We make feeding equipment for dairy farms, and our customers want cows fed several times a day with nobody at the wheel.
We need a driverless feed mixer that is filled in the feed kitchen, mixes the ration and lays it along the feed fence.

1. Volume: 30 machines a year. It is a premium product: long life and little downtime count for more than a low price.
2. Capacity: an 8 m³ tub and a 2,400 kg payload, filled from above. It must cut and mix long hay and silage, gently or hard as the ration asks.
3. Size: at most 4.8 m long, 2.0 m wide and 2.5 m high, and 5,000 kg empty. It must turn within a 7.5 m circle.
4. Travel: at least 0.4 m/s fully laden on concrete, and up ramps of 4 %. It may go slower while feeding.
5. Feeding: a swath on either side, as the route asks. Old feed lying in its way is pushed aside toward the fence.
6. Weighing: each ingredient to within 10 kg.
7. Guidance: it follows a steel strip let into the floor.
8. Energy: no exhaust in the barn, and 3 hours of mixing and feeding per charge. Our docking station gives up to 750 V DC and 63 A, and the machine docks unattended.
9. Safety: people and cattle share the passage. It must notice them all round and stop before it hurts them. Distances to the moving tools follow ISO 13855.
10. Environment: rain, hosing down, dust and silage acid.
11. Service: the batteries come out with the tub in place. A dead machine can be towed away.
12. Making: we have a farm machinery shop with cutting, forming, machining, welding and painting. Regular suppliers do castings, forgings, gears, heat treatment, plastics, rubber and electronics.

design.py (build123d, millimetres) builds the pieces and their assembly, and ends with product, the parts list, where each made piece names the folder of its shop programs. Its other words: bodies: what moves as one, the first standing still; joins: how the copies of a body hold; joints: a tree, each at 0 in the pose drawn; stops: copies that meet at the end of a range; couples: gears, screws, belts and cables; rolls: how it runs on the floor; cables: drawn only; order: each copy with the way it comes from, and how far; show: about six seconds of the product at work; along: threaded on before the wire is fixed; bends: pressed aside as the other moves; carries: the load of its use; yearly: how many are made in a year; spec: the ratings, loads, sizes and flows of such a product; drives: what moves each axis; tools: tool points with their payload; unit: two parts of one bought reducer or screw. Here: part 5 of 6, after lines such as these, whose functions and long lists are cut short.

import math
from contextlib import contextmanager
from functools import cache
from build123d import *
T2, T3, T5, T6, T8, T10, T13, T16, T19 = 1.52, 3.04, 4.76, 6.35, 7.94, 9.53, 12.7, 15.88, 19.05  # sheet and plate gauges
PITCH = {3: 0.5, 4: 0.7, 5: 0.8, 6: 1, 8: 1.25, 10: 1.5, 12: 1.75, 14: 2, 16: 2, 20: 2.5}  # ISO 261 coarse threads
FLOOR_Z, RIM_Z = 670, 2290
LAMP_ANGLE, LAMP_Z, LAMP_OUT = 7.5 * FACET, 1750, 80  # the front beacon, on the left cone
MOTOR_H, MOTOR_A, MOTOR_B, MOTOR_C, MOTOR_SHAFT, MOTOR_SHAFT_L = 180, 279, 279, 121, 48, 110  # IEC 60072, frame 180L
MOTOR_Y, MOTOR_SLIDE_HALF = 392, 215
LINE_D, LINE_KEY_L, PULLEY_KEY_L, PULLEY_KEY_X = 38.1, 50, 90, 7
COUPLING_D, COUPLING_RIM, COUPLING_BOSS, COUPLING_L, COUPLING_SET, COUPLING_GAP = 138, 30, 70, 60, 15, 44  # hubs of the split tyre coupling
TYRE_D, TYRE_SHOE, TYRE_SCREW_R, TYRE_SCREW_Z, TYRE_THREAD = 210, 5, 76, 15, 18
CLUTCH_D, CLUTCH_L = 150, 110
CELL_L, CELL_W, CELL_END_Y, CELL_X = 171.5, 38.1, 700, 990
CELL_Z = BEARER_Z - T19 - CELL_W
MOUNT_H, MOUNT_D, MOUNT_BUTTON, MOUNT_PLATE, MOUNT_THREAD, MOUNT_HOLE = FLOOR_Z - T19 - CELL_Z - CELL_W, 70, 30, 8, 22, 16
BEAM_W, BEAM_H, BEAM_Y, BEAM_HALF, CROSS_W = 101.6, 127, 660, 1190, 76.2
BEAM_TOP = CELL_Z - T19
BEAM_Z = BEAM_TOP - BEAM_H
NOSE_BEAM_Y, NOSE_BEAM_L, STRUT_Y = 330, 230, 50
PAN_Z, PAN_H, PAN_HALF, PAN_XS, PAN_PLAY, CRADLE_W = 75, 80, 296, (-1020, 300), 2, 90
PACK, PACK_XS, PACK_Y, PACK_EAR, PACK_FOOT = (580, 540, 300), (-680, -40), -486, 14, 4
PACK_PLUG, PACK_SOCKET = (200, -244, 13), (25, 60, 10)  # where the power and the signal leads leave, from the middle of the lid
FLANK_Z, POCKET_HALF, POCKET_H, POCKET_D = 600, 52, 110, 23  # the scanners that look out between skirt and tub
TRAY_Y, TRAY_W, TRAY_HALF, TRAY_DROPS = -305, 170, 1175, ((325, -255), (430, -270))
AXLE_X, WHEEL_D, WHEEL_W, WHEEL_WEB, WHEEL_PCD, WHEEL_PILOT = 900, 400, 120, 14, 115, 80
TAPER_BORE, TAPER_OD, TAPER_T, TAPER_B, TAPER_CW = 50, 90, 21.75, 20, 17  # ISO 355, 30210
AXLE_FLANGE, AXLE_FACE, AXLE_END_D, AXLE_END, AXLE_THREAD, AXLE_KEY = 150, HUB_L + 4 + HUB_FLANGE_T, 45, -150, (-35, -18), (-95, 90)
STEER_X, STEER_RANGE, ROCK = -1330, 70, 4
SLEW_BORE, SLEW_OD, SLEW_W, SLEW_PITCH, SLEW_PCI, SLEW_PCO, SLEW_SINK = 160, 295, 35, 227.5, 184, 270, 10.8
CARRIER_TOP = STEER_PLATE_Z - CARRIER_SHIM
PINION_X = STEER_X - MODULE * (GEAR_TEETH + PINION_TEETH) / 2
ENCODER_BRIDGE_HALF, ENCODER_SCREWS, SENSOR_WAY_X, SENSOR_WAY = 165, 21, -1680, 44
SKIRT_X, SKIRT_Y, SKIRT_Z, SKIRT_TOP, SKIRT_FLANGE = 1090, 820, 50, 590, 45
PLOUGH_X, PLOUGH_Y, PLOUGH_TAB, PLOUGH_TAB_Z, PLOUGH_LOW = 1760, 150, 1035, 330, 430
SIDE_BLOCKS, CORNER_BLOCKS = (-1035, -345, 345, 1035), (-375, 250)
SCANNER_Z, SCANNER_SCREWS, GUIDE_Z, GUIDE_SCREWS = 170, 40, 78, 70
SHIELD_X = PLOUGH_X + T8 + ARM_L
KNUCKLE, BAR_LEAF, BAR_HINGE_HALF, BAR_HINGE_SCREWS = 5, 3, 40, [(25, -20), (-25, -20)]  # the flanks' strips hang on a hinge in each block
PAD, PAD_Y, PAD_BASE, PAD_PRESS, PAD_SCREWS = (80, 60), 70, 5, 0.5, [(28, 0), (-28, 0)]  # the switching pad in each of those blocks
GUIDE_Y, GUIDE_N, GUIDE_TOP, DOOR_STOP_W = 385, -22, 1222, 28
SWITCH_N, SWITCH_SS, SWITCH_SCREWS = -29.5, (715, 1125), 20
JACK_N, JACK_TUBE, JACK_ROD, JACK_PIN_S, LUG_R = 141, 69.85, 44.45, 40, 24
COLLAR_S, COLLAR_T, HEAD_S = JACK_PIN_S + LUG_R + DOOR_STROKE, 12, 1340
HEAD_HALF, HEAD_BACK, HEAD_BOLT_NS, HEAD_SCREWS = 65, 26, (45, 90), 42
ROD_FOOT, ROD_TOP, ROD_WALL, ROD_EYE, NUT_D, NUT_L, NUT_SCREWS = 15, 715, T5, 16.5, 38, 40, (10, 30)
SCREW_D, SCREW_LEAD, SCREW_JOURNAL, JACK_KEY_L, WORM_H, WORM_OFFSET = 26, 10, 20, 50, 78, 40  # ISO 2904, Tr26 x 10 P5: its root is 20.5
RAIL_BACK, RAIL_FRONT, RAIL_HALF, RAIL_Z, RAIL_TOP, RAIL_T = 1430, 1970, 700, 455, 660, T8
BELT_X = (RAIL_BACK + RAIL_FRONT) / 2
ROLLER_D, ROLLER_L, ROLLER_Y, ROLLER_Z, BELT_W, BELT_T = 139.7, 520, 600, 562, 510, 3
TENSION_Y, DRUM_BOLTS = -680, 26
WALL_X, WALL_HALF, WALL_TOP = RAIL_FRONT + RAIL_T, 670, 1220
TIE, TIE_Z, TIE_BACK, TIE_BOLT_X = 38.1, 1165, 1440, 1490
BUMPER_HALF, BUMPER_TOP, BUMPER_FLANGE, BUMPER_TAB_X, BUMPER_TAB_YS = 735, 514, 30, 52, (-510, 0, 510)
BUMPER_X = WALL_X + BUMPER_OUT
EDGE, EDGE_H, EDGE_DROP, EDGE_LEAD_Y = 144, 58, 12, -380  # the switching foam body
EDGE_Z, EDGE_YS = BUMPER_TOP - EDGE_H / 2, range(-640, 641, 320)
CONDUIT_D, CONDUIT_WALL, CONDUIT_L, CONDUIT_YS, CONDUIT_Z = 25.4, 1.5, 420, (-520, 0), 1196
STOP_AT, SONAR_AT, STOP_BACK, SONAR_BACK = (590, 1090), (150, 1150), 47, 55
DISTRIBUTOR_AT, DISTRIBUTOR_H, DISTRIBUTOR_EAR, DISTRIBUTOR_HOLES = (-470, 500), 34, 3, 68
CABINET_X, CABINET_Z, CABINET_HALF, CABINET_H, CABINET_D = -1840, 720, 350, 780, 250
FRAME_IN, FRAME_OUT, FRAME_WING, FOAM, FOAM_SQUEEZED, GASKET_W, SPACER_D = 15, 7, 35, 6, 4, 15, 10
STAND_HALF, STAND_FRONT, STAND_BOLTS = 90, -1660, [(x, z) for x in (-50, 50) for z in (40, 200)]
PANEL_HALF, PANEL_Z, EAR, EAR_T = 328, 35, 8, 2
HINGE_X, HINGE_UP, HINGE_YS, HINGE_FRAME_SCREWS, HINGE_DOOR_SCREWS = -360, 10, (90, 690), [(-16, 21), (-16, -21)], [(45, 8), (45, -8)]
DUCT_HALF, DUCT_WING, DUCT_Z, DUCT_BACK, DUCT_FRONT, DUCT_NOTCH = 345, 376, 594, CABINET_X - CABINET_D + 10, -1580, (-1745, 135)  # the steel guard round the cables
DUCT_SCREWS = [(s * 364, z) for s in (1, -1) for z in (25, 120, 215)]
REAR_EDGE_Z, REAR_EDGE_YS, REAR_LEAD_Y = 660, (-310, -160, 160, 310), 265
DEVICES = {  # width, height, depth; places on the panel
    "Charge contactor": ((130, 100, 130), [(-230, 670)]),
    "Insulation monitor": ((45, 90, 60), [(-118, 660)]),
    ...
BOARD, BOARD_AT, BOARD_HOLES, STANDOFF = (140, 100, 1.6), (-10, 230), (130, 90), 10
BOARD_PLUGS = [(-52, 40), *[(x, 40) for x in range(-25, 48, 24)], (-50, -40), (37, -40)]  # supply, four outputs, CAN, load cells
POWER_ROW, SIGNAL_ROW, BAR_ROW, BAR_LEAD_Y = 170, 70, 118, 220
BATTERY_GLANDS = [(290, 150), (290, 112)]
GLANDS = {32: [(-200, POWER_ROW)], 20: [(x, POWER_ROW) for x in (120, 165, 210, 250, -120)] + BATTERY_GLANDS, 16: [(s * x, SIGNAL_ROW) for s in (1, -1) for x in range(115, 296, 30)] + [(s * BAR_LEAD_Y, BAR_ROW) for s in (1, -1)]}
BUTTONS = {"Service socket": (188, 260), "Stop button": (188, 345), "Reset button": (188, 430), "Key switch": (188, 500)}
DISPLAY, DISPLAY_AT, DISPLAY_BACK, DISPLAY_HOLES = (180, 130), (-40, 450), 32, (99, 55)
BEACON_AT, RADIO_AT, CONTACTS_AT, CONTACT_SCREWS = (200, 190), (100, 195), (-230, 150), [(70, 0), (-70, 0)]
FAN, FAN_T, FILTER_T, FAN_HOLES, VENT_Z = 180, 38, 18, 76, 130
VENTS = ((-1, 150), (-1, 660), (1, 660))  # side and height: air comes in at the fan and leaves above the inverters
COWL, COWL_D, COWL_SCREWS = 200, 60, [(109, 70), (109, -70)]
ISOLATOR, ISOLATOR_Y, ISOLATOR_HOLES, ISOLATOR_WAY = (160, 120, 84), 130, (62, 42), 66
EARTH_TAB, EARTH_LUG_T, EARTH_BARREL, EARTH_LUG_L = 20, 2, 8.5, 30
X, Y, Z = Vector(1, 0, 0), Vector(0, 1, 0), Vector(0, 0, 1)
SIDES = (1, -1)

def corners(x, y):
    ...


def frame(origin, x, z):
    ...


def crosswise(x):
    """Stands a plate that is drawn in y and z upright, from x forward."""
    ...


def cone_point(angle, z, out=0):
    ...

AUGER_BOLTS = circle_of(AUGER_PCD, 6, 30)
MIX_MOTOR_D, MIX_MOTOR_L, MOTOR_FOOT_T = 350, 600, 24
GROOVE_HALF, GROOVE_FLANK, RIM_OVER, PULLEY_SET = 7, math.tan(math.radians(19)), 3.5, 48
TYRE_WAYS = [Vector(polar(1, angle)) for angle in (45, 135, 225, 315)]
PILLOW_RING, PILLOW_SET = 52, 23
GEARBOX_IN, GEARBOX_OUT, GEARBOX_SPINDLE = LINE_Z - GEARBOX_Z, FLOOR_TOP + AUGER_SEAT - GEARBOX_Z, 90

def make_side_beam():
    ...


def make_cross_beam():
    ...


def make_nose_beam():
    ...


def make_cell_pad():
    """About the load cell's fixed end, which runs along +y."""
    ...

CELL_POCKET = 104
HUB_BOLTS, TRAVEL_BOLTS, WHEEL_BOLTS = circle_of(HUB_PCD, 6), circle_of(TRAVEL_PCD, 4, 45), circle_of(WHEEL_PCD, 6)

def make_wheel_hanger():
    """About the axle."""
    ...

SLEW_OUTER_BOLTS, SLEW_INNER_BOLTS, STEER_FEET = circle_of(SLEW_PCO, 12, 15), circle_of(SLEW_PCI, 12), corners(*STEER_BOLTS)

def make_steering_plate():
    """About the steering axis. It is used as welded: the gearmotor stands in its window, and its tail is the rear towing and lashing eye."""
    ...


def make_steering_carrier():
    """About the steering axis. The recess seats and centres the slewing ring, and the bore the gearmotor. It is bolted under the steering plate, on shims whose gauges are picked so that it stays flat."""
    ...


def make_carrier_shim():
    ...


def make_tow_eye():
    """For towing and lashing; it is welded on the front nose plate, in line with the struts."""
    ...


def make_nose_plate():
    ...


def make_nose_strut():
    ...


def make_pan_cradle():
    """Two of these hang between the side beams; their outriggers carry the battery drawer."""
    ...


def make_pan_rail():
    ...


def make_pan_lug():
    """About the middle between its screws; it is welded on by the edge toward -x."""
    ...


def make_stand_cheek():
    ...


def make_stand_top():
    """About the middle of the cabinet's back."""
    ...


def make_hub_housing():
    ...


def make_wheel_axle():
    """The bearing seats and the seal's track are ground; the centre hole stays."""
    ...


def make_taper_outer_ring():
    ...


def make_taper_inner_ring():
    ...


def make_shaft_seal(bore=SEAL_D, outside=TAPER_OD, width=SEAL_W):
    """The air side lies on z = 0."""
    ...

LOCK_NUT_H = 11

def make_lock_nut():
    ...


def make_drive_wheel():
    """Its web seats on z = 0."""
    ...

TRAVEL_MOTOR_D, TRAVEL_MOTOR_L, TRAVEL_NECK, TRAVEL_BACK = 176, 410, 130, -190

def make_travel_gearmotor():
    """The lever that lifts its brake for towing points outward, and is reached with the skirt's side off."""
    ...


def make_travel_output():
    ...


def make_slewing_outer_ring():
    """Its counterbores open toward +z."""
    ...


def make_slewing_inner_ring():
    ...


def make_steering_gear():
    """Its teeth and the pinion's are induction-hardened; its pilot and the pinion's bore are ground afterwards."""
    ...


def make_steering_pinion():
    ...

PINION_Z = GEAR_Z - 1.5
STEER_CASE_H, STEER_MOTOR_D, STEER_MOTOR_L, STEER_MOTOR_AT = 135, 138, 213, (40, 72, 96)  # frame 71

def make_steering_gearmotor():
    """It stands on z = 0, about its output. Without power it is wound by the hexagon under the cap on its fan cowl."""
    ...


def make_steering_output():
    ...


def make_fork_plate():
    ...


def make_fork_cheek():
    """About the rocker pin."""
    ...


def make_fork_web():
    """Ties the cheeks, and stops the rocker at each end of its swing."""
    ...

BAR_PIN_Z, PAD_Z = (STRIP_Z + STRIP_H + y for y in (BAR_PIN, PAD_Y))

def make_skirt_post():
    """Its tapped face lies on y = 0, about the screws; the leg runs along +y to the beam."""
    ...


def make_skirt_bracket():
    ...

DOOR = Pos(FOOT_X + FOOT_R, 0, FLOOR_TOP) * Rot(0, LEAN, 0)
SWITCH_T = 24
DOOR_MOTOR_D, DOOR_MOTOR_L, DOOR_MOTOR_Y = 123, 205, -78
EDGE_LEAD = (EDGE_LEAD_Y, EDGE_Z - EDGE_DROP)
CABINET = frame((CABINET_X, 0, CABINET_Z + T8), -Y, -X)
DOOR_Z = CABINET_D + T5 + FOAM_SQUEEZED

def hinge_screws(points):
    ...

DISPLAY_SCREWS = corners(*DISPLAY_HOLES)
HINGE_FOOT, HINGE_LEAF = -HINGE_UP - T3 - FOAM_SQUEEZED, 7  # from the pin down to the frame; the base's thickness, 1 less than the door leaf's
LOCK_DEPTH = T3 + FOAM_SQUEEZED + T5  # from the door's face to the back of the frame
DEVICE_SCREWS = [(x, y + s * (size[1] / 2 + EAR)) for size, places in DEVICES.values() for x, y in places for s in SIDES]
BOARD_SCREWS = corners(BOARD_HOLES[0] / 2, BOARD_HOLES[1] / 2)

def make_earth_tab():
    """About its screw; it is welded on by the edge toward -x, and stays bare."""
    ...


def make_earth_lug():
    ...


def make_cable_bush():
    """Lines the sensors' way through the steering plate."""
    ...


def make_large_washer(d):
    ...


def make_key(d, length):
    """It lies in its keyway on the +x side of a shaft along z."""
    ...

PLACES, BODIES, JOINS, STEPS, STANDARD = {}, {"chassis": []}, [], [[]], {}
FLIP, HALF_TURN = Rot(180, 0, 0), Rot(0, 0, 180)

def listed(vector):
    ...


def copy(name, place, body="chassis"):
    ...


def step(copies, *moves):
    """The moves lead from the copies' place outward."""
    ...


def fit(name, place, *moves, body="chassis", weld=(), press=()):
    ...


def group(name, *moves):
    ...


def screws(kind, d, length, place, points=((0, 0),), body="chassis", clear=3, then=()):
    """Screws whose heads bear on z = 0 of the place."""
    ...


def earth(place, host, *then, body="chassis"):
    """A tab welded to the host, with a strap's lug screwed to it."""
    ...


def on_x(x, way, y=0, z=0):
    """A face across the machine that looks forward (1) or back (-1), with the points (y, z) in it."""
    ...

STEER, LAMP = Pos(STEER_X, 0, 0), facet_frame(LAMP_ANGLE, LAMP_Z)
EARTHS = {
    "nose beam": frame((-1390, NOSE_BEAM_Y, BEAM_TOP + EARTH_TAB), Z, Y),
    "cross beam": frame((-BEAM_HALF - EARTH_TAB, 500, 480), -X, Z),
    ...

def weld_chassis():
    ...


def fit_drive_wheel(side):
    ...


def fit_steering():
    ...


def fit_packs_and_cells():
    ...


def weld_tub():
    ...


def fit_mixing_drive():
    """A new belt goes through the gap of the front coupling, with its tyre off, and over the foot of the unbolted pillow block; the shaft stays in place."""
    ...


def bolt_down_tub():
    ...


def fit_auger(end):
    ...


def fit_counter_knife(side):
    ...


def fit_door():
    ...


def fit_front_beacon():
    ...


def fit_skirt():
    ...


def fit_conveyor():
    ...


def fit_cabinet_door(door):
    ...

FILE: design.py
def fit_cabinet():
    floor, roof, door = CABINET * frame((0, 0, 0), X, -Y), CABINET * frame((0, CABINET_H + T3, 0), X, -Y), CABINET * Pos(0, 0, DOOR_Z)
    with group("cabinet", -X * 400):
        shell = fit("Cabinet shell", CABINET)
        panel = fit("Mounting panel", CABINET, Z * 650, weld=[shell])
        ends = [fit("Cabinet floor", floor, -Z * 50, weld=[shell]), fit("Cabinet roof", roof, Z * 50, weld=[shell])]
        fit("Cabinet frame", CABINET * Pos(0, 0, CABINET_D), -X * 50, weld=[shell, *ends])
        fit("Drip hood", CABINET * Pos(0, CABINET_H + T3, 0), Z * 50, weld=[ends[1]])
        earth(EARTHS["cabinet"], shell)
        earth(EARTHS["panel"], panel, -X * 300)
        for name, (s, y) in zip(("Cabinet fan", "Exit filter", "Exit filter"), VENTS):
            fit(name, CABINET * on_x(s * (CABINET_HALF - T3), -s, y, VENT_Z), Y * s * 25, -X * 300)
            screws("Cap screw", 4, 16, CABINET * on_x(s * CABINET_HALF, s, y, VENT_Z), corners(FAN_HOLES, FAN_HOLES))
            fit("Vent cowl", CABINET * on_x(s * CABINET_HALF, s, y, VENT_Z), Y * -s * 100)
            screws("Cap screw", 4, 8, CABINET * on_x(s * (CABINET_HALF + T2), s, y, VENT_Z), COWL_SCREWS)
        fit("Battery isolator", CABINET * on_x(CABINET_HALF, 1, ISOLATOR_Y, VENT_Z), -Y * 50)
        screws("Cap screw", 5, 16, CABINET * on_x(CABINET_HALF - T3, -1, ISOLATOR_Y, VENT_Z), corners(*ISOLATOR_HOLES), clear=25, then=[-X * 300])
        for name, at in (("Beacon", BEACON_AT), ("Radio", RADIO_AT)):
            fit(name, roof * Pos(at) * FLIP, Z * 50)
            fit("Panel nut M22", roof * Pos(*at, T3), -Z * 30, -X * 100)
        fit("Charging contacts", roof * Pos(CONTACTS_AT) * FLIP, Z * 150)
        screws("Cap screw", 6, 12, roof * Pos(*CONTACTS_AT, T3), CONTACT_SCREWS, clear=25, then=[-X * 300])
        for name, (size, places) in DEVICES.items():
            for at in places:
                fit(name, CABINET * Pos(*at, PANEL_Z), -X * 300)
        screws("Cap screw", 5, 8, CABINET * Pos(0, 0, PANEL_Z + EAR_T), DEVICE_SCREWS)
        board = CABINET * Pos(*BOARD_AT, PANEL_Z + STANDOFF)
        step([copy("Standoff", board * Pos(*at, -STANDOFF)) for at in BOARD_SCREWS], -X * 300)
        fit("Control board", board, -X * 300)
        screws("Cap screw", 3, 6, board * Pos(0, 0, BOARD[2]), BOARD_SCREWS)
        for thread, places in GLANDS.items():
            step([copy(f"Gland M{thread}", floor * Pos(*at, T8)) for at in places], -Z * 50)
        seat = door * Pos(0, 0, -FOAM_SQUEEZED)
        JOINS.append([fit("Cabinet gasket", seat, -X * 50), "Cabinet frame-1", "glue"])
        with group("cabinet door", Y * 12, -X * 100):
            fit_cabinet_door(door)
        screws("Cap screw", 5, 12, seat * Pos(0, 0, HINGE_LEAF), hinge_screws(HINGE_FRAME_SCREWS))
    screws("Hex bolt", 8, 16, floor * Pos(0, 0, T8 + T6), STAND_BOLTS)
    with group("cable guard", -X * 550):
        guard = fit("Cable guard", Location())
        fit("Guard end", crosswise(DUCT_BACK - T6), -X * 50, weld=[guard])
        JOINS.append([fit("Edge trim", Pos(0, 0, DUCT_Z), X * 200), guard, "glue"])
        fit("Rear safety edge", HALF_TURN * on_x(T6 - DUCT_BACK, 1, z=REAR_EDGE_Z), -X * 50)
        screws("Hex bolt", 8, 16, on_x(DUCT_BACK, 1), [(y, REAR_EDGE_Z - EDGE_DROP) for y in REAR_EDGE_YS])
    screws("Button screw", 8, 12, floor * Pos(0, 0, T8 + T3), DUCT_SCREWS)


weld_chassis()
for side in SIDES:
    fit_drive_wheel(side)
fit_steering()
fit_packs_and_cells()
with group("tub", Z * 700):
    weld_tub()
    fit_mixing_drive()
bolt_down_tub()
for side in SIDES:
    fit_auger(side)
for side in SIDES:
    fit_counter_knife(side)
fit_door()
fit_front_beacon()
fit_skirt()
fit_conveyor()
fit_cabinet()

# ================================================================ what each piece is
TEAL, GREY, BLUE, STAINLESS = "#0b5a62 paint", "#33373b paint", "#1c3f78 paint", "stainless steel 304"
S235, S355, C45 = "mild steel S235", "structural steel S355", "steel C45"
MADE = [  # material, finish, pieces
    (S355, TEAL, ["Tub floor", "Side wall", "Front cone left", "Front cone right", "Rear cone left", "Rear cone right", "Wedge", "Wedge cap", "Rim bow", "Rim bar", "Bearer", "Seat ring", "Tub foot",
                  "Lifting eye", "Beacon bracket", "Motor rail", "Draw lug", "Tie lug", "Near gusset", "Far gusset", "Jack bracket", "Knife cheek", "Deflector", "Deflector hood"]),
    (S235, TEAL, ["Pillow hanger", "Conveyor hanger"]),
    (S355, GREY, ["Side beam", "Cross beam", "Nose beam", "Steering plate", "Steering carrier", "Nose plate", "Nose strut", "Tow eye", "Wheel hanger", "Cell pad", "Pan cradle", "Pan rail", "Pan lug",
                  "Fork plate", "Fork cheek", "Fork web", "Splash disc", "Motor slide", "Encoder bridge", "Hub housing",
                  "Auger foot", "Auger tube", "Auger ring", "Lifting bar", "Bottom flight", "Second flight", "Third flight", "Top flight", "Flight brace", "Kicker", "Knife holder"]),
    (S235, GREY, ["Stand cheek", "Stand top", "Battery pan", "Pan end", "Skirt post", "Skirt bracket", "Gap guard", "Scanner pocket", "Auger cap"]),
    (C45, "blackened steel", ["Wheel axle", "Steering gear", "Steering pinion", "Rocker axle", "Line shaft"]),
    ("alloy steel 42CrMo4", "blackened steel", ["Rocker pin"]),
    ("alloy steel 42CrMo4", "steel", ["Knife", "Counter knife"]),
    (STAINLESS, STAINLESS, ["Skirt side", "Front plough", "Rear plough", "Strip block", "Swing block", "Side strip", "Corner strip", "Side backing", "Corner backing", "Scanner shield", "Scanner arm", "Arm flange",
                            "Door plate", "Door rib", "Door stile", "Door lug", "Door guide", "Guide bar", "Door stop", "Jack head", "Jack flange", "Jack tube", "Jack rod",
                            "Slider bed", "Rear rail", "Front rail", "Tension lug", "Idler tube", "Idler hub", "Idler axle", "Front wall", "Rail cover", "Near tie", "Far tie", "Curtain strip", "Bumper", "Scraper holder", "Conduit",
                            "Pillow shim", "Earth tab", "Cable tray", "Cabinet shell", "Cabinet floor", "Cabinet roof", "Cabinet frame", "Drip hood", "Cabinet door", "Cabinet door rail", "Cabinet door post", "Mounting panel", "Cable guard", "Guard end"]),
    ("foam", "black foam", ["Cabinet gasket"]),
    ("rubber NR", "black rubber", ["Side lip", "Corner lip", "Curtain", "Belt scraper"]),
    ("HDPE", "white plastic", ["Guide liner", "Belt seal"]),
    ("acetal (POM)", "white plastic", ["Jack collar"]),
    ("FR4", "green plastic", ["Control board"]),
]


def thread(d, start, way, length, male=False, pitch=None):
    return {"male": male, "d": d, "pitch": pitch or PITCH[d], "from": listed(start), "to": listed(Vector(start) + way * length)}


def tapped(d, depth, way, points, z=0):
    return [thread(d, Vector(p) + Z * z, way, depth) for p in points]


def bought(name, grams, finish, material="steel", threads=()):
    return {"bought": name, "grams": grams, "finish": finish, "material": material, **({"threads": list(threads)} if threads else {})}


MIXING_MOTOR = "inverter motor 180L, 400 V 22 kW, 1470 rpm, with encoder"
TRAVEL_GEARMOTOR = "helical-bevel gear motor 400 V 2.2 kW, 2870 rpm, 125:1, hollow shaft 45, with spring brake, lockable hand release and encoder"
STEERING_GEARMOTOR = "helical worm gear motor 400 V 0.55 kW, 2800 rpm, 200:1, self-locking, with second shaft end for a hand crank"
DOOR_GEARMOTOR = "worm gear motor 400 V 0.37 kW, 2800 rpm, 10:1, hollow shaft 20, with spring brake and encoder"
DRUM_MOTOR = "drum motor 140 x 520, 400 V 0.75 kW, 1 m/s, crowned and lagged, IP66"
TAPER_BEARING, SLEWING_RING = "taper roller bearing 30210, 50 x 90 x 21.75", "bolted crossed roller bearing 160 x 295 x 35, static 173 kN"
PILLOW_BLOCK, STEERED_WHEEL, LEAD_SCREW = "pillow block bearing UCP208-24", "polyurethane wheel 280 x 90 with sealed ball bearings, 2200 kg", "lead screw Tr26x10 P5 with round bronze nut 38 x 40, end machined"
CABINET_HINGE, CABINET_LOCK = "screw-on cabinet hinge 60, stainless, with stop at 110 degrees", "quarter-turn cabinet lock M22, square key, stainless, IP65"
BAR_HINGE, BAR_PAD = "weld-on butt hinge 80, stainless, one leaf tapped M5", "foam safety bumper 60 x 42 x 80 on aluminium plate, two leads for a chain, 8k2, IP67"
ALLOY, IRON = "aluminium", "cast iron"


def coupling_threads(length):
    return [thread(8, (-COUPLING_BOSS / 2, 0, length - COUPLING_SET), X, (COUPLING_BOSS - LINE_D) / 2), *[thread(8, way * COUPLING_D / 2 + Z * TYRE_SCREW_Z, -way, TYRE_THREAD) for way in TYRE_WAYS]]


def panel_thread(length):
    return [thread(22, (0, 0, 0), -Z, length, True, 1.5)]


BOUGHT = {
    "Mixing motor": bought(MIXING_MOTOR, 135000, BLUE, IRON),
    "Mixing rotor": bought(MIXING_MOTOR, 50000, "steel"),
    "Motor pulley": bought("V-belt pulley SPB 160 x 4, bore 48", 7500, "blackened steel", IRON, [thread(8, (-40, 0, PULLEY_SET), X, 40 - MOTOR_SHAFT / 2)]),
    "Line pulley": bought("V-belt pulley SPB 400 x 4, bore 38.1", 28000, "blackened steel", IRON, [thread(8, (-40, 0, PULLEY_SET), X, 40 - LINE_D / 2)]),
    "V-belt": bought("banded V-belt 4 x SPB 1700", 1600, "black rubber", "rubber"),
    "Coupling hub": bought("hub for split tyre coupling 210, bore 38.1", 3800, "blackened steel", threads=coupling_threads(COUPLING_L)),
    "Coupling tyre": bought("half element for split tyre coupling 210, 410 Nm, urethane on steel shoes", 800, "#d2601a plastic"),
    "Overload clutch": bought("cam-type cut-out clutch, 400 Nm, self-engaging, bore 38.1, with rim for split tyre coupling 210", 9500, "blackened steel", threads=coupling_threads(CLUTCH_L)),
    "Pillow block": bought(PILLOW_BLOCK, 1500, BLUE, IRON),
    "Pillow ring": bought(PILLOW_BLOCK, 450, "steel", threads=[thread(8, (-PILLOW_RING / 2, 0, PILLOW_SET), X, (PILLOW_RING - LINE_D) / 2)]),
    "Line key": bought("parallel key DIN6885 A 10 x 8 x 50", 30, "steel"),
    "Pulley key": bought("parallel key DIN6885 A 10 x 8 x 90", 55, "steel"),
    "Axle key": bought("parallel key DIN6885 A 14 x 9 x 90", 86, "steel"),
    "Jack key": bought("parallel key DIN6885 A 6 x 6 x 50", 14, "steel"),
    "Taper outer ring": bought(TAPER_BEARING, 178, "steel"),
    "Taper inner ring": bought(TAPER_BEARING, 362, "steel"),
    "Shaft seal": bought("rotary shaft seal 70 x 90 x 10, type A, nbr", 55, "black rubber", "rubber NBR"),
    "Lock nut": bought("self-locking bearing nut M50 x 1.5", 140, "steel", threads=[thread(TAPER_BORE, (0, 0, 0), Z, LOCK_NUT_H, pitch=1.5)]),
    "Travel gearmotor": bought(TRAVEL_GEARMOTOR, 62000, BLUE, IRON, tapped(12, 18, -Z, TRAVEL_BOLTS, -T19)),
    "Travel output": bought(TRAVEL_GEARMOTOR, 4500, "steel"),
    "Drive wheel": bought("polyurethane drive wheel 400 x 120, 3000 kg", 31000, "#4a3524 plastic", IRON),
    "Steering gearmotor": bought(STEERING_GEARMOTOR, 13500, BLUE, ALLOY, tapped(8, 14, Z, STEER_FEET)),
    "Steering output": bought(STEERING_GEARMOTOR, 2000, "steel", threads=[thread(12, (0, 0, PINION_Z - CARRIER_TOP + 0.5), Z, 27.5)]),
    "Slewing outer ring": bought(SLEWING_RING, 6546, "steel"),
    "Slewing inner ring": bought(SLEWING_RING, 4854, "steel", threads=tapped(10, SLEW_W, Z, SLEW_INNER_BOLTS)),
    "Carrier shim": bought("shim washer 13 x 24, stainless, from a set of 0.1 to 2", 3, STAINLESS, STAINLESS),
    "Rocker bush": bought("wrapped composite bush 25 x 28 x 25", 23, "tin-plated steel"),
    "Steered wheel": bought(STEERED_WHEEL, 13000, "#4a3524 plastic", IRON),
    "Wheel sleeve": bought(STEERED_WHEEL, 900, "steel"),
    "Steering encoder": bought("magnetic absolute encoder 58 mm, 24 V, CANopen", 180, "black plastic", ALLOY, tapped(4, 10, -Z, [(0, s * ENCODER_SCREWS) for s in SIDES])),
    "Encoder magnet": bought("encoder magnet on M8 stud", 18, "steel", threads=[thread(8, (0, 0, 0), -Z, 10, True)]),
    "Battery pack": bought("LFP battery pack 282 V 85 Ah, with BMS, thermistors, 100 A fuse, contactors in both poles and interlock loop, CAN", 205000, "#3c4147 paint", ALLOY),
    "Load cell": bought("shear beam load cell 3 t, 2 mV/V, IP68", 1800, STAINLESS, STAINLESS),
    "Load mount": bought("elastomer load mount 3 t for shear beam cell, with side and lift-off stops", 1500, "zinc steel", threads=tapped(16, MOUNT_THREAD, Z, [(0, 0)])),
    "Door switch": bought("inductive limit switch 24 V, range 8 mm, IP67", 90, "black plastic", "PBT"),
    "Jack bearing outer": {"bought": "BEARING 6204"},
    "Jack bearing inner": {"bought": "BEARING 6204"},
    "Jack screw": bought(LEAD_SCREW, 2700, "steel", threads=[thread(8, (0, 0, WORM_H - 0.5), -Z, 19.5)]),
    "Jack nut": bought(LEAD_SCREW, 210, "bronze", "phosphor bronze", [thread(5, (0, s * NUT_D / 2, -z), Y * -s, (NUT_D - SCREW_D) / 2) for s in SIDES for z in NUT_SCREWS]),
    "Jack washer": bought("hardened thick washer DIN6340 M8, 8.4 x 23 x 4, 350 HV", 11, "zinc steel"),
    "Door gearmotor": bought(DOOR_GEARMOTOR, 9000, BLUE, ALLOY, tapped(6, 14, Z, corners(HEAD_SCREWS, HEAD_SCREWS))),
    "Door output": bought(DOOR_GEARMOTOR, 600, "steel"),
    "Scanner": bought("safety laser scanner 24 V 4 W, 275 degrees, switched fields, IP67", 700, "black plastic", ALLOY, tapped(5, 10, Z, [(0, s * SCANNER_SCREWS) for s in SIDES])),
    "Bar hinge base": bought(BAR_HINGE, 75, STAINLESS, STAINLESS),
    "Bar hinge leaf": bought(BAR_HINGE, 65, STAINLESS, STAINLESS, tapped(5, BAR_LEAF, -Z, BAR_HINGE_SCREWS, KNUCKLE)),
    "Pad base": bought(BAR_PAD, 65, ALLOY, ALLOY, tapped(5, PAD_BASE, Z, PAD_SCREWS)),
    "Pad foam": bought(BAR_PAD, 30, "black foam", "foam"),
    "Strip sensor": bought("inductive guide strip sensor 24 V, CANopen", 450, "black plastic", "PBT", tapped(5, 10, Z, [(s * GUIDE_SCREWS, 0) for s in SIDES])),
    "Drum stator": bought(DRUM_MOTOR, 15000, STAINLESS, threads=[thread(8, (x, 0, s * (RAIL_FRONT - BELT_X)), Z * -s, 16) for s in SIDES for x in (DRUM_BOLTS, -DRUM_BOLTS)]),
    "Drum shell": bought(DRUM_MOTOR, 12000, STAINLESS),
    "Idler bearing outer": {"bought": "BEARING 6205"},
    "Idler bearing inner": {"bought": "BEARING 6205"},
    "Circlip": {**bought("shaft circlip DIN 471 25 x 1.2, stainless, groove 23.9 x 1.3", 1.8, STAINLESS, "stainless spring steel 301"), "flexible": True},
    "Idler seal": bought("rotary shaft seal 25 x 52 x 7, type A, nbr", 18, "black rubber", "rubber NBR"),
    "Cross belt": bought("endless PVC conveyor belt 510 x 2840", 5200, "black rubber", "rubber"),
    "Distributor": bought("sensor distributor 24 V, 6 ports, IP67", 220, "black plastic", "PBT"),
    "Stop button": bought("emergency stop button 22 mm, 40 mm head, twist release, 2 NC, IP67", 70, "#c0281e plastic", "PA6", panel_thread(20)),
    "Button cap": bought("sealing back cap M22 x 1.5 with gasket and gland, IP67", 25, "black plastic", "PA6", [thread(22, (0, 0, 0), Z, 6, pitch=1.5)]),
    "Reset button": bought("lit push button 22 mm, 24 V, 1 NO, IP67", 50, "#1c56b0 plastic", "PA6", panel_thread(20)),
    "Service socket": bought("panel inlet 22 mm, 2 poles, keyed, 24 V 16 A, with screw cap, IP67", 45, "black plastic", "PA6", panel_thread(20)),
    "Key switch": bought("key selector 22 mm, off - manual - automatic, 24 V, IP67", 80, "black plastic", "PA6", panel_thread(20)),
    "Operator panel": bought("touch panel 7 inch, 24 V 8 W, CANopen, IP66", 800, "black plastic", ALLOY, tapped(4, 9, Z, DISPLAY_SCREWS)),
    "Radio": bought("WLAN client and safety radio receiver with antennas, 24 V 3 W, IP67", 180, "grey plastic", "ASA", panel_thread(16)),
    "Sonar": bought("ultrasonic sensor M30, 24 V, potted lead, IP67", 140, "black plastic", "PBT", [thread(30, (0, 0, 0), -Z, SONAR_BACK, True, 1.5)]),
    "Safety edge": bought("foam safety bumper 58 x 144 x 1470 on aluminium rail, 8k2, IP67", 3200, "light grey plastic", ALLOY,
                          tapped(8, 14, Z, [(y, -EDGE_DROP) for y in EDGE_YS]) + tapped(6, 12, -Y, [(y, EDGE_H / 2) for y in BUMPER_TAB_YS], BUMPER_TAB_X - T3)),
    "Rear safety edge": bought("foam safety bumper 58 x 144 x 752 on aluminium rail, 8k2, IP67", 1700, "light grey plastic", ALLOY, tapped(8, 14, Z, [(y, -EDGE_DROP) for y in REAR_EDGE_YS])),
    "Chain": bought("link chain DIN5685-C 3 x 26", 125, "zinc steel"),
    "Chain spacer": bought("spacer sleeve 5.3 x 10 x 15", 7, "zinc steel"),
    "Bumper spacer": bought("spacer sleeve 8.4 x 20 x 40, stainless", 82, STAINLESS, STAINLESS),
    "Cabinet fan": bought("filter fan 180 x 38, 24 V 24 W, 350 m3/h", 620, "black plastic", "PBT", tapped(4, FAN_T, Z, corners(FAN_HOLES, FAN_HOLES))),
    "Exit filter": bought("exit filter 180 x 18 with mat, IP54", 180, "black plastic", "PBT", tapped(4, FILTER_T, Z, corners(FAN_HOLES, FAN_HOLES))),
    "Battery isolator": bought("enclosed DC isolator, 2 poles, 750 V 100 A, lockable, with auxiliary contact, IP66", 1300, "#e0b400 plastic", "PC", tapped(5, 16, Z, corners(*ISOLATOR_HOLES))),
    "Insulation monitor": bought("insulation monitor for unearthed DC to 800 V, supply 24 V", 220, "grey plastic", "PC"),
    "Earth lug": bought("tubular cable lug 16 mm2, M6", 9, "tin", "copper"),
    "Vent cowl": bought("hose-proof hood 200 x 200 x 60 for filter fan, stainless", 850, STAINLESS, STAINLESS),
    "Hinge base": bought(CABINET_HINGE, 110, STAINLESS, STAINLESS),
    "Hinge leaf": bought(CABINET_HINGE, 110, STAINLESS, STAINLESS, tapped(5, HINGE_LEAF + 1, Z, HINGE_DOOR_SCREWS, -HINGE_UP)),
    "Lock housing": bought(CABINET_LOCK, 60, STAINLESS, STAINLESS, panel_thread(LOCK_DEPTH - 0.2)),
    "Lock insert": bought(CABINET_LOCK, 18, STAINLESS, STAINLESS, tapped(6, 10, Z, [(0, 0)], -LOCK_DEPTH - 2.8)),
    "Lock tongue": bought("tongue 34 with lead-in ramps for quarter-turn lock, square 8", 16, STAINLESS, STAINLESS),
    "Sleeve M6": bought("flanged spacer sleeve 6.4 x 8 x 7.6, stainless", 2, STAINLESS, STAINLESS),
    "Sleeve M8": bought("flanged spacer sleeve 8.4 x 10 x 12, stainless", 3, STAINLESS, STAINLESS),
    "Conduit bush": bought("push-in plastic end bush for tube 25.4 x 1.5", 2, "black plastic", "PA6"),
    "Edge trim": bought("edge trim for 3 mm sheet, with adhesive in its channel", 60, "black rubber", "rubber NBR"),
    "Grommet": {**bought("push-in rubber grommet for a 20 mm hole, 20 x 14, 3 mm panel", 2.2, "black rubber", "rubber"), "flexible": True},
    "Cable bush": bought("flanged plastic bush 40 x 44 x 20", 9, "black plastic", "PA6"),
    "Beacon": bought("LED beacon with sounder 24 V 5 W", 160, "#e8900c plastic", "PC", panel_thread(16)),
    "Charging contacts": bought("docking socket, 6 poles (plus, minus, leading earth, pilot, a 24 V pair), 1000 V DC 63 A, finger-safe, hooded", 1800, "black plastic", "PA6", tapped(6, 14, Z, CONTACT_SCREWS)),
    "Mixer inverter": bought("frequency inverter 22 kW, DC link 565 V (750 at most), 45 A, with safe stop 1 and safe torque off", 9000, "#3c4147 plastic", ALLOY),
    "Travel inverter": bought("frequency inverter 2.2 kW, DC link 565 V (750 at most), 5.6 A, with safe stop 1 and safe torque off", 1200, "#3c4147 plastic", ALLOY),
    "Axis inverter": bought("frequency inverter 0.75 kW, DC link 565 V (750 at most), 2.4 A, with safe stop 1 and safe torque off", 900, "#3c4147 plastic", ALLOY),
    "Main contactor": bought("DC contactor 750 V 100 A with fuse, precharge and mirror contact, coil 24 V", 1100, "grey plastic", "PA6"),
    "Charge contactor": bought("DC contactor, 2 poles, 750 V 63 A, coil 24 V, with mirror contact", 1200, "grey plastic", "PA6"),
    "Branch fuses": bought("fuse holders 750 V DC on DIN rail, 5 ways of 2 poles: 80 A and 63 A in 22 x 58, 20 A, 2 A and 2 A in 10 x 38", 1400, "grey plastic", "PA6"),
    "Buffer battery": bought("LFP buffer battery 24 V 3 Ah with charger, BMS, thermistor, 10 A fuse, load cut-off at half charge and wake input", 1200, "#3c4147 plastic", "PC"),

    "Safety controller": bought("safety and navigation controller 24 V 8 W, CANopen", 500, "#e0b400 plastic", "PC"),
    "Converter": bought("DC converter 400 to 750 V in, 24 V 10 A out", 1100, ALLOY, ALLOY),
    "Terminal strip": bought("terminal strip on DIN rail, 24 V, 96 poles, with fuse terminals", 900, "grey plastic", "PA6"),
    "Standoff": bought("hexagon standoff M3 x 10, male-female", 2, "brass", "brass", [thread(3, (0, 0, 0), -Z, 6, True), thread(3, (0, 0, STANDOFF), -Z, 7)]),
    **{f"Washer M{d}": bought(f"large washer ISO7093 M{d}", grams, "zinc steel") for d, grams in ((8, 6), (12, 22), (16, 41))},
    **{f"Panel nut M{d}": bought(f"panel nut M{d} x 1.5", 5, "black plastic", "PA6", [thread(d, (0, 0, 0), Z, 6, pitch=1.5)]) for d in (22, 30)},
    **{f"Gland M{d}": bought(f"cable gland M{d} x 1.5, IP68", d, "black plastic", "PA6", [thread(d, (0, 0, 0), -Z, 8, True, 1.5)]) for d in GLANDS},
}
for end, hand in (("Front", "right"), ("Rear", "left")):
    gearbox = f"bevel planetary gearbox 24:1, 12 kNm, {hand} hand"
    BOUGHT |= {f"{end} gearbox": bought(gearbox, 110000, GREY, IRON), f"{end} gearbox input": bought(gearbox, 3000, "steel"),
               f"{end} gearbox output": bought(gearbox, 52000, "steel", threads=tapped(20, 36, -Z, AUGER_BOLTS, GEARBOX_OUT))}


# ================================================================ cables but for those on the door
# They are tied to tray, beams, wall and ties every 300, with slack where they cross to the weighed tub; the cable ties are left out
def cable(d, *corners_, finish="black rubber", on_door=0):
    """A cable along straight runs; it bends at 3.2 diameters' radius, or more gently where the runs are long. The last on_door corners swing with the cabinet's door."""
    points = [Vector(p) for p in corners_]
    runs = [b - a for a, b in zip(points, points[1:])]
    through = [(points[0], runs[0])]
    for corner, a, b in zip(points[1:], runs, runs[1:]):
        tight = 3.2 * d * math.tan(math.radians(a.get_angle(b)) / 2)
        back = max(tight, min(0.4 * a.length, 0.4 * b.length, 45))
        through += [(corner - a.normalized() * back, a), (corner + b.normalized() * back, b)]
    through.append((points[-1], runs[-1]))
    bodies = ["cabinet door" if k > len(through) - 2 * on_door else "chassis" for k in range(len(through))]
    return {"d": d, "finish": finish, "through": [[body, listed(p), listed(way.normalized())] for body, (p, way) in zip(bodies, through)]}


def inside(place, *point):
    return (place * Pos(*point)).position


POWER_Z, SIGNAL_Z, CROSSING_Z, CELL_LEAD_Z = 612, 632, 595, CELL_Z + CELL_W / 2
POWER_LANE, SIGNAL_LANE = BEAM_TOP + T3 + 6.5, BEAM_TOP + T3 + 4.5
POWER_X, SIGNAL_X = CABINET_X - POWER_ROW, CABINET_X - SIGNAL_ROW
INVERTER_XS = sorted(x for name in ("Travel inverter", "Axis inverter") for x, _ in DEVICES[name][1])


def face_of(name, way, axis=1):
    """Where a device ends: at its top (1) or foot (-1), or with axis 0 at its sides."""
    size, places = DEVICES[name]
    return places[0][axis] + way * size[axis] / 2


TERMINALS, INVERTER_FOOT, INVERTER_TOP = face_of("Terminal strip", 1), face_of("Axis inverter", -1), face_of("Axis inverter", 1)


def wire(d, *points, on_door=0):
    """Inside the cabinet."""
    return cable(d, *[inside(CABINET, *p) for p in points], on_door=on_door)


def to_door(k, x, y, back):
    """From the terminal strip up along the hinges, where it twists, and over the door to the side of a device."""
    start, lane, low, level, z = 10 * k - 175, -324 + 7 * k, 24 + 7 * k, 226, DOOR_Z - back
    run = y if k == 0 else DISPLAY_AT[1] - DISPLAY[1] / 2 - 70 + 10 * k  # the buttons' leads pass under the panel
    last = [(lane, run, level), (-220, run, level), *([(100 - 10 * k, run, z), (100 - 10 * k, y, z)] if abs(run - y) > 40 else [(x - 60, y, z)]), (x, y, z)]
    return wire(5, (start, 110, PANEL_Z + DEVICES["Terminal strip"][0][2]), (start, 110, level), (start, low, level), (lane, low, level), *last, on_door=len(last))


def strap(start, end, *way):
    """From one earth lug to another."""
    ends = [[inside(EARTHS[name], EARTH_LUG_L + out, 0, EARTH_BARREL / 2) for out in (0, 45)] for name in (start, end)]
    return cable(7, *ends[0], *way, *ends[1][::-1], finish="#7fae1b plastic", on_door=2 * (end == "door"))


def from_inverter(k, gland):
    """Down from an inverter and out through its gland."""
    x = INVERTER_XS[k]
    return [inside(CABINET, *p, POWER_ROW) for p in ((x, INVERTER_FOOT), (x, 335 if gland > 0 else 290), (gland, 280 if gland > 0 else 140))] + [(POWER_X, -gland, POWER_Z)]


def from_terminals(y):
    return [inside(CABINET, -y, face_of("Terminal strip", -1), SIGNAL_ROW), (SIGNAL_X, y, SIGNAL_Z)]


def forward(y, lane, z, level):
    """Over the rear plough and down into the tray."""
    return [(-1470, y, z), (-1240, lane, level)]


def up_the_cone(k):
    """Out from under the floor and up behind the deflector."""
    angle = -60.5 - k
    foot = cone_point(angle, FLOOR_Z - 40, 22)
    return [(foot.X, -600, foot.Z), foot, cone_point(angle, 1225 + 14 * k, 14)]


def to_the_guide(k):
    return [*up_the_cone(k), *[cone_point(angle, z + 14 * k, 20) for angle, z in ((-52, 1270), (-42, 1300))]]


BOX_X, SWITCH_Y = RAIL_BACK - RAIL_T - DISTRIBUTOR_H, -GUIDE_Y - T6 - SWITCH_T / 2
MOTOR_BOX = AXLE_X - TRAVEL_NECK - 0.45 * TRAVEL_MOTOR_L
PLUG_Y, PLUG_Z = PACK_Y + PACK_PLUG[1], PAN_Z + T8 + PACK[2] + PACK_PLUG[2]
SOCKET_Y, SOCKET_Z = PACK_Y + PACK_SOCKET[1], PAN_Z + T8 + PACK[2] + PACK_SOCKET[2]
FLANK_Y = BEAM_Y + BEAM_W / 2 - POCKET_D


def from_isolator(k, lane, x, y):
    """From the isolator's back through a gland and the cable guard, over the cross beam and down to the packs."""
    at, depth = BATTERY_GLANDS[k]
    return [*[inside(CABINET, *p, depth) for p in ((CABINET_HALF, ISOLATOR_Y - 12), (at, ISOLATOR_Y - 12))], (CABINET_X - depth, -at, POWER_Z), (CABINET_X - 20, lane, POWER_Z), (-1500, lane, POWER_Z), (-1330, y, 556), (x, y, 556), (x, y, PLUG_Z)]


def from_distributor(y, z, out):
    return [(BOX_X, y, z), (BOX_X - out, y, z)]


def to_front_wall(k, y, z, back):
    """From the distributor along the near tie and through the conduits to a device in the front wall."""
    lane, level, x, high = 8 - WALL_HALF + TIE, TIE_Z + 8 * k, WALL_X - CONDUIT_D / 2, CONDUIT_Z + 4 - 8 * k
    return cable(6, *from_distributor(-500 - 12 * k, 516, 70 + 12 * k), *up_the_cone(3 + k)[:2], cone_point(-63.5 - k, level + 38, 14), (1440, -700, level + 38), (1525, lane, level + 38), (1600, lane, level),
                 (x - 120, lane, level), (x, lane, high), (x, CONDUIT_YS[1 - k] + CONDUIT_L + 45, high), (WALL_X - back - 40, y - 60, z), (WALL_X - back - 40, y, z), (WALL_X + T3 - back, y, z))


def to_flank_bar(side):
    """From the terminal strip down inside the rear plough to the first pad, where it is plugged, and on from pad to pad."""
    y, lane, back = side * BAR_LEAD_Y, side * (SKIRT_Y - 22), side * SKIRT_Y
    lead = cable(6, *[inside(CABINET, -y, 110, z) for z in (PANEL_Z + DEVICES["Terminal strip"][0][2], BAR_ROW)], (CABINET_X - BAR_ROW, y, SIGNAL_Z), (-1590, y, SIGNAL_Z), (-1590, y, 470),
                 (-1535, side * 340, 470), (-1535, side * 340, PAD_Z + 25), (-1085, lane, PAD_Z), (SIDE_BLOCKS[0] - 3.5, lane, PAD_Z), (SIDE_BLOCKS[0] - 3.5, back, PAD_Z))
    return [lead, *[cable(5, (a + 3.5, back, PAD_Z), (a + 3.5, lane, PAD_Z), (b - 3.5, lane, PAD_Z), (b - 3.5, back, PAD_Z)) for a, b in zip(SIDE_BLOCKS, SIDE_BLOCKS[1:])]]


def to_front_beacon():
    """From the distributor across under the floor and up the left cone."""
    foot = cone_point(60.5, FLOOR_Z - 40, 22)
    return cable(6, *from_distributor(-440, 518, 58), (BOX_X - 58, -440, foot.Z), (BOX_X - 58, 480, foot.Z), (foot.X, 600, foot.Z), foot, cone_point(60.5, 1300, 14), cone_point(LAMP_ANGLE + 4, LAMP_Z - 190, 14),
                 inside(LAMP, LAMP_OUT, 0, -90), inside(LAMP, LAMP_OUT, 0, -16))


# Supply: two packs in series, 565 V (642 V on charge), 85 Ah, each with a 100 A fuse and contactors in both poles -> two leads of 25 mm2 in the steel guard -> isolator -> main contactor's input.
# Ahead of the main contactor: fuses of 2 A, 1 mm2 to the converter and to the insulation monitor; 63 A, 16 mm2 from the charge contactor. Behind it: 80 A, 16 mm2 to the mixer inverter; 20 A, 2.5 mm2 to the five small inverters.
# The packs' signal lead of 8 carries CAN (charge, cell volts, heat), the contactors' 24 V and the interlock loop, which runs through their plugs and the isolator's auxiliary contact:
# with the isolator off or a plug drawn, the leads are dead from the packs on. Either BMS opens its own contactors, and first asks charger and inverters to hold back.
# Docking socket: earth makes first and bonds the machine to the station; the charge contactor closes only on the pilot, so the contacts are dead until docked. Their cable of 16 has both poles, earth, pilot and the station's 24 V.
# The 565 V are unearthed and watched by the insulation monitor. Straps of 16 mm2 bond the cabinet to the chassis, the chassis to the tub and the panel to the door; each motor has an earth core.
# 24 V, 10 A: converter -> buffer battery -> fuse terminals -> safety controller, control board, panel, radio, sensors, brakes, fan and beacons. 5 V, 0.3 A: the control board's regulator.
# The converter stays on through every stop, so the packs carry the 50 W of waiting for days. Only the isolator or a BMS cuts it off: then the buffer sends the alarm, sheds all loads at half charge (after 40 minutes),
# and keeps the other 36 Wh for the key switch to wake it with. The station's 24 V and the service socket feed the same rail through diode terminals, and close the contactors even with the buffer flat.
# Mixing motor, 41 A (62 A peak): mixer inverter, hybrid cable of 22 with 4 x 10 mm2 and the encoder's pairs.
# Travel motors, 4.7 A each: a travel inverter each; steering motor, 1.4 A, door motor, 1.1 A, and drum motor, 1.9 A: an axis inverter each; hybrid cables of 12 with 4 x 1.5 mm2 and pairs for brake and encoder.
# One lead of 6 runs from the safety controller through all six inverters, with CAN and both channels of the safe stop: a ramp of 0.5 s at most, then torque off.
# The three brakes, 24 V 1 A each, in series with the safety controller's relay, and the two beacons hang on the control board's four switched outputs; the four load cells meet at the terminal strip and feed its weighing amplifier.
# Steering encoder and strip sensors: CAN, cables of 8. Four scanners and the rear bumper: safety inputs, cables of 8. The four pads of each flank bar: one chain to a safety input, cable of 6.
# The distributor's cable of 8 carries the door switches, the sonar, the front bumper, the front beacon and the front stop button, on cables of 6.
# Touch panel (rations, scale, faults), reset button, key switch and service socket sit in the door; the radio links the feed kitchen and the hand-held sender for driving by hand.
# Any scanner's field, bumper, flank bar or stop button stops all six drives by that one lead (travel, steering, augers, door and belt), and the brakes close. A stop button also drops the main contactor, until it is reset.
# The nose scanners look 150 above the floor, along the way and back along all four plough faces; the flank scanners watch both sides at 620, and the flank bars feel what lies lower.
# The front optics stand ahead of the belt, so the swath falls behind them: while feeding only the swath behind x 2000 is left out, and the way ahead stays watched over the whole width of deflector and skirt.
# While the door is open or moving, or the belt runs, the front and flank fields reach 2.3 m from the door, or to the feed fence: 1.6 m/s for 0.7 s, and 1140 for a reaching arm (ISO 13855).
# The full 0.48 m/s is allowed only straight on with all fields clear; 0.3 m/s while feeding. In turns no point of a flank moves sideways faster than 0.08 m/s: it stands in 16, and the flank bar gives 20 after it trips.
# To recover the machine: isolator off, skirt sides off, both brake levers locked open, the steering wound by its crank, and a bar on either towing eye. Slung by the tub's eyes, the chassis hangs on the load mounts' lift-off stops, 5 kN each.
# The fan runs with the converter; some 150 m3/h come in through one cowl (11 500 mm2), pass the mats, leave by two, and carry off the inverters' 900 W at 18 K.
CABLES = [
    cable(12, *from_isolator(0, -322, -1088, -460), (-1088, PLUG_Y, PLUG_Z), (PACK_XS[0] - PACK_PLUG[0], PLUG_Y, PLUG_Z), finish="#e8700c plastic"),
    cable(12, (PACK_XS[0] + PACK_PLUG[0], PLUG_Y, PLUG_Z), (PACK_XS[1] - PACK_PLUG[0], PLUG_Y, PLUG_Z), finish="#e8700c plastic"),
    cable(12, *from_isolator(1, -302, -1060, -490), (230, -490, PLUG_Z), (230, PLUG_Y, PLUG_Z), (PACK_XS[1] + PACK_PLUG[0], PLUG_Y, PLUG_Z), finish="#e8700c plastic"),
    cable(8, *from_terminals(-265), (-1470, -265, SIGNAL_Z), (-1230, SOCKET_Y, 575), (-1070, SOCKET_Y, 575), (-1070, SOCKET_Y, SOCKET_Z), (PACK_XS[0] - PACK_SOCKET[0], SOCKET_Y, SOCKET_Z)),
    cable(8, (PACK_XS[0] + PACK_SOCKET[0], SOCKET_Y, SOCKET_Z), (PACK_XS[1] - PACK_SOCKET[0], SOCKET_Y, SOCKET_Z)),
    cable(22, inside(CABINET, -200, face_of("Mixer inverter", -1), POWER_ROW), (POWER_X, 200, POWER_Z), (-1470, 200, POWER_Z), (-1200, MOTOR_Y, 580), (-900, MOTOR_Y, 580), (-900, MOTOR_Y, 185), (-MOTOR_SHAFT_L / 2 - 12 - 0.45 * MIX_MOTOR_L, MOTOR_Y, 185)),
    cable(12, *from_inverter(0, -120), (-1700, 120, POWER_Z), (-1600, 146, 552), (PINION_X + STEER_MOTOR_AT[0] - 0.27 * STEER_MOTOR_D, 146, 552)),
    *[cable(12, *from_inverter(k, gland), *forward(-gland, lane, POWER_Z, POWER_LANE), (x - 170, lane, POWER_LANE), (x - 80, lane, CROSSING_Z), (x, lane, CROSSING_Z), (x, lane, z), (x, y, WHEEL_D / 2), (MOTOR_BOX, y, WHEEL_D / 2))
      for k, gland, (x, lane), y, z in ((1, 120, TRAY_DROPS[0], 385, WHEEL_D / 2), (2, 165, TRAY_DROPS[1], -385, 470))],
    cable(12, *from_inverter(3, 210), *forward(-210, -295, POWER_Z, POWER_LANE), (1310, -295, POWER_LANE), (1310, ROLLER_Y, ROLLER_Z), (RAIL_BACK, ROLLER_Y, ROLLER_Z)),
    cable(12, *from_inverter(4, 250), *forward(-250, -310, POWER_Z, POWER_LANE), (1215, -310, POWER_LANE), *to_the_guide(0), inside(DOOR, -85, -425, 720), inside(DOOR, -75, -425, 1240),
          inside(DOOR, -20, -410, 1360), inside(DOOR, 70, -360, 1435), inside(DOOR, JACK_N + WORM_OFFSET, -250, HEAD_S + 115), inside(DOOR, JACK_N + WORM_OFFSET, DOOR_MOTOR_Y - 0.45 * DOOR_MOTOR_L, HEAD_S + 115)),
    cable(6, *[inside(DOOR, JACK_N + WORM_OFFSET + n, DOOR_MOTOR_Y - y, HEAD_S + WORM_H / 2 + s) for n, y, s in ((33, 70, 76), (75, 70, 76), (82, 90, -10), (40, 150, -95), (0, 170, -105), (0, 170, -DOOR_MOTOR_D / 2))]),
    cable(8, *from_terminals(115), (-1600, 115, SIGNAL_Z), (-1420, 0, SIGNAL_Z), (STEER_X, 0, SIGNAL_Z), (STEER_X, 0, BEAM_Z)),
    *[cable(8, *from_terminals(y), (SIGNAL_X, at, SIGNAL_Z - k * 10), (SENSOR_WAY_X + 8 * k, at, SIGNAL_Z - k * 10), (SENSOR_WAY_X + 8 * k, at, z), (x, at, z))
      for k, (y, at, x, z) in enumerate(((145, 0, -SHIELD_X - T5, SCANNER_Z), (175, 10, T3 + 45 - PLOUGH_X, GUIDE_Z)))],
    *[cable(8, *from_terminals(y), (-1470, y, SIGNAL_Z), (-1190, math.copysign(450, y), CELL_LEAD_Z + 15), (-1190, at, CELL_LEAD_Z), (-CELL_X - CELL_W / 2 - 2, at, CELL_LEAD_Z))
      for y, at in ((235, CELL_END_Y - CELL_POCKET), (-295, CELL_POCKET - CELL_END_Y))],
    *[cable(8, *from_terminals(y), *forward(y, lane, SIGNAL_Z, SIGNAL_LANE), (x - 250, lane, SIGNAL_LANE), (x - 120, lane, CROSSING_Z), (x, lane, CROSSING_Z), (x, at, CELL_LEAD_Z), (CELL_X - CELL_W / 2 - 2, at, CELL_LEAD_Z))
      for y, lane, x, at in ((-115, -233, 470, CELL_END_Y - CELL_POCKET), (-235, -354, 900, CELL_POCKET - CELL_END_Y))],
    *[cable(8, *from_terminals(y), *forward(y, lane, SIGNAL_Z, SIGNAL_LANE), (x, lane, SIGNAL_LANE), (x, at, CROSSING_Z), (x, at, z), (end, at, z))
      for y, lane, x, at, z, end in ((-145, -323, 1250, 10, GUIDE_Z, PLOUGH_X - T3 - 45), (-175, -333, 1275, 0, SCANNER_Z, SHIELD_X + T5))],
    *[cable(8, *from_terminals(y), (turn, y, SIGNAL_Z + 14), (turn, lane, SIGNAL_Z + 14), (-1240, lane, SIGNAL_LANE), (-140, lane, SIGNAL_LANE), (-40, lane, FLANK_Z), (x, lane, FLANK_Z), (x, s * 540, FLANK_Z), (0, s * 610, FLANK_Z), (0, s * FLANK_Y, FLANK_Z))
      for y, turn, lane, x, s in ((205, -1500, -243, 110, 1), (295, -1520, -378, 40, -1))],
    cable(8, *from_terminals(REAR_LEAD_Y)[:1], (SIGNAL_X, REAR_LEAD_Y, REAR_EDGE_Z - EDGE_DROP), (DUCT_BACK - T6, REAR_LEAD_Y, REAR_EDGE_Z - EDGE_DROP)),
    cable(8, *from_terminals(-205), *forward(-205, -343, SIGNAL_Z, SIGNAL_LANE), (1290, -343, SIGNAL_LANE), *from_distributor(-430, 500, 100)[::-1]),
    cable(6, *from_distributor(-450, 482, 45), (BOX_X - 45, EDGE_LEAD_Y, RAIL_Z - 8), (WALL_X - 130, EDGE_LEAD_Y, RAIL_Z - 8), (WALL_X - 60, *EDGE_LEAD), (BUMPER_X + T3, *EDGE_LEAD)),
    *[cable(6, *from_distributor(-470 - 12 * k, 516, 46 + 12 * k), *to_the_guide(1 + k), inside(DOOR, -75, -440 + 8 * k, 640 + 14 * k), *[inside(DOOR, n, SWITCH_Y - 5 * (n < -60), at - s) for n, s in way])
      for k, (at, way) in enumerate(zip(SWITCH_SS, (((SWITCH_N + 10, 85), (SWITCH_N + 10, 36)), ((-75, -110), (-62, -175), (SWITCH_N + 10, -165), (SWITCH_N + 10, -36)))))],
    *[lead for s in SIDES for lead in to_flank_bar(s)],
    to_front_beacon(),
    to_front_wall(0, *STOP_AT, STOP_BACK),
    to_front_wall(1, *SONAR_AT, SONAR_BACK),
    strap("cabinet", "nose beam", (CABINET_X + EARTH_TAB + EARTH_LUG_L + 45, NOSE_BEAM_Y, BEAM_TOP + EARTH_TAB + EARTH_LUG_L + 45)),
    strap("tub", "cross beam", (-1285, 500, 640)),
    strap("panel", "door", *[inside(CABINET, *p) for p in ((-266, 165, 205), (-292, 100, 205), (-292, 30, 205), (-292, 30, 120), (-221, 90, 120))]),
    wire(16, (CABINET_HALF, ISOLATOR_Y + 14, VENT_Z), (294, ISOLATOR_Y + 14, VENT_Z), (294, face_of("Main contactor", -1), VENT_Z)),
    *[wire(16, (face_of("Main contactor", -1, 0), y, 100), (face_of("Branch fuses", 1, 0), y, 100)) for y in (645, 695)],  # from its input, and from its output
    wire(16, (-40, face_of("Branch fuses", -1), 100), (-40, 505, 100), (face_of("Mixer inverter", 1, 0), 505, 100)),
    wire(8, (INVERTER_XS[0], face_of("Branch fuses", -1), 105), (INVERTER_XS[0], INVERTER_TOP, 105)),
    wire(6, (-30, face_of("Branch fuses", -1), 65), (-30, face_of("Converter", 1), 65)),
    wire(4, (face_of("Branch fuses", -1, 0), 640, 70), (face_of("Insulation monitor", 1, 0), 640, 70)),
    wire(4, (-110, face_of("Insulation monitor", -1), 62), (-110, 595, 62), (-92, 565, 62), (-92, TERMINALS, 62)),
    wire(16, (CONTACTS_AT[0], CABINET_H + T3, CONTACTS_AT[1]), (CONTACTS_AT[0], face_of("Charge contactor", 1), CONTACTS_AT[1])),
    wire(16, (face_of("Charge contactor", 1, 0), 690, 120), (face_of("Branch fuses", -1, 0), 690, 120)),
    wire(6, (-180, face_of("Charge contactor", -1), 80), (-180, 590, 80), (-92, 590, 80), (-92, TERMINALS, 80)),  # coil, pilot and the station's 24 V
    *[wire(d, (a, INVERTER_TOP, z + 20 * (k % 2)), (a, INVERTER_TOP + 30, z + 20 * (k % 2)), (b, INVERTER_TOP + 30, z + 20 * (k % 2)), (b, INVERTER_TOP, z + 20 * (k % 2)))
      for d, z in ((8, 130), (6, 80)) for k, (a, b) in enumerate(zip(INVERTER_XS, INVERTER_XS[1:]))],
    wire(6, (-53, face_of("Converter", -1), 80), (-53, 320, 80), (125, 320, 80), (125, face_of("Buffer battery", 1), 80)),
    *[wire(8, (x, TERMINALS, 65), (x, face_of(name, -1), 65)) for name, x in (("Buffer battery", 125), ("Safety controller", 235), ("Main contactor", 294))],
    wire(6, (INVERTER_XS[0] - 12, INVERTER_TOP, 50), (INVERTER_XS[0] - 12, 565, 50), (-130, 565, 50), (-130, face_of("Mixer inverter", 1), 50)),
    wire(6, (INVERTER_XS[4], face_of("Safety controller", 1), 55), (INVERTER_XS[4], INVERTER_FOOT, 55)),
    *[wire(4, (BOARD_AT[0] + x + 2.5, TERMINALS, z), (BOARD_AT[0] + x + 2.5, BOARD_AT[1] + y, z), (BOARD_AT[0] + x + 2.5, BOARD_AT[1] + y, PANEL_Z + STANDOFF + 10))
      for x, y in BOARD_PLUGS for z in [88 if y > 0 else 72]],
    wire(4, (face_of("Terminal strip", -1, 0), 110, 55), (T3 + FAN_T - CABINET_HALF, 110, 55)),
    wire(5, (BEACON_AT[0], CABINET_H - 13, BEACON_AT[1]), (BEACON_AT[0], 745, BEACON_AT[1]), (318, 745, BEACON_AT[1]), (318, 160, BEACON_AT[1]), (272, 160, BEACON_AT[1]), (272, 160, 75), (272, TERMINALS, 75)),
    wire(5, (RADIO_AT[0], CABINET_H - 13, RADIO_AT[1]), (RADIO_AT[0], 735, RADIO_AT[1]), (308, 735, RADIO_AT[1]), (308, 240, RADIO_AT[1]), (230, 240, RADIO_AT[1]), (230, 240, PANEL_Z + DEVICES["Safety controller"][0][2])),
    to_door(0, DISPLAY_AT[0] - DISPLAY[0] / 2, DISPLAY_AT[1], DISPLAY_BACK - 20),
    *[to_door(k, x - 11, y, 24) for k, (x, y) in enumerate(BUTTONS.values(), 1)],
]


def placed(name, piece):
    return [place * piece for place in PLACES[name]]


if __name__ == "__main__":
    assembly = Compound(children=[
        *placed("Side beam", make_side_beam()),  # Side beam
        *placed("Cross beam", make_cross_beam()),  # Cross beam
        *placed("Nose beam", make_nose_beam()),  # Nose beam
        *placed("Steering plate", make_steering_plate()),  # Steering plate
        *placed("Steering carrier", make_steering_carrier()),  # Steering carrier
        *placed("Carrier shim", make_carrier_shim()),  # Carrier shim
        *placed("Tow eye", make_tow_eye()),  # Tow eye
        *placed("Stand cheek", make_stand_cheek()),  # Stand cheek
        *placed("Stand top", make_stand_top()),  # Stand top
        *placed("Nose plate", make_nose_plate()),  # Nose plate
        *placed("Nose strut", make_nose_strut()),  # Nose strut
        *placed("Pan cradle", make_pan_cradle()),  # Pan cradle
        *placed("Pan rail", make_pan_rail()),  # Pan rail
        *placed("Pan lug", make_pan_lug()),  # Pan lug
        *placed("Wheel hanger", make_wheel_hanger()),  # Wheel hanger
        *placed("Cell pad", make_cell_pad()),  # Cell pad
        *placed("Skirt post", make_skirt_post()),  # Skirt post
        *placed("Skirt bracket", make_skirt_bracket()),  # Skirt bracket
        *placed("Earth tab", make_earth_tab()),  # Earth tab
        *placed("Earth lug", make_earth_lug()),  # Earth lug
        *placed("Cable bush", make_cable_bush()),  # Cable bush
        *placed("Hub housing", make_hub_housing()),  # Hub housing
        *placed("Taper outer ring", make_taper_outer_ring()),  # Taper outer ring
        *placed("Taper inner ring", make_taper_inner_ring()),  # Taper inner ring
        *placed("Shaft seal", make_shaft_seal()),  # Shaft seal
        *placed("Wheel axle", make_wheel_axle()),  # Wheel axle
        *placed("Lock nut", make_lock_nut()),  # Lock nut
        *placed("Axle key", make_key(AXLE_END_D, AXLE_KEY[1])),  # Axle key
        *placed("Travel gearmotor", make_travel_gearmotor()),  # Travel gearmotor
        *placed("Travel output", make_travel_output()),  # Travel output
        *placed("Drive wheel", make_drive_wheel()),  # Drive wheel
        *placed("Steering gearmotor", make_steering_gearmotor()),  # Steering gearmotor
        *placed("Steering output", make_steering_output()),  # Steering output
        *placed("Slewing outer ring", make_slewing_outer_ring()),  # Slewing outer ring
        *placed("Slewing inner ring", make_slewing_inner_ring()),  # Slewing inner ring
        *placed("Steering pinion", make_steering_pinion()),  # Steering pinion
        *placed("Washer M12", make_large_washer(12)),  # Washer M12
        *placed("Steering gear", make_steering_gear()),  # Steering gear
        *placed("Fork plate", make_fork_plate()),  # Fork plate
        *placed("Fork cheek", make_fork_cheek()),  # Fork cheek
        *placed("Fork web", make_fork_web()),  # Fork web
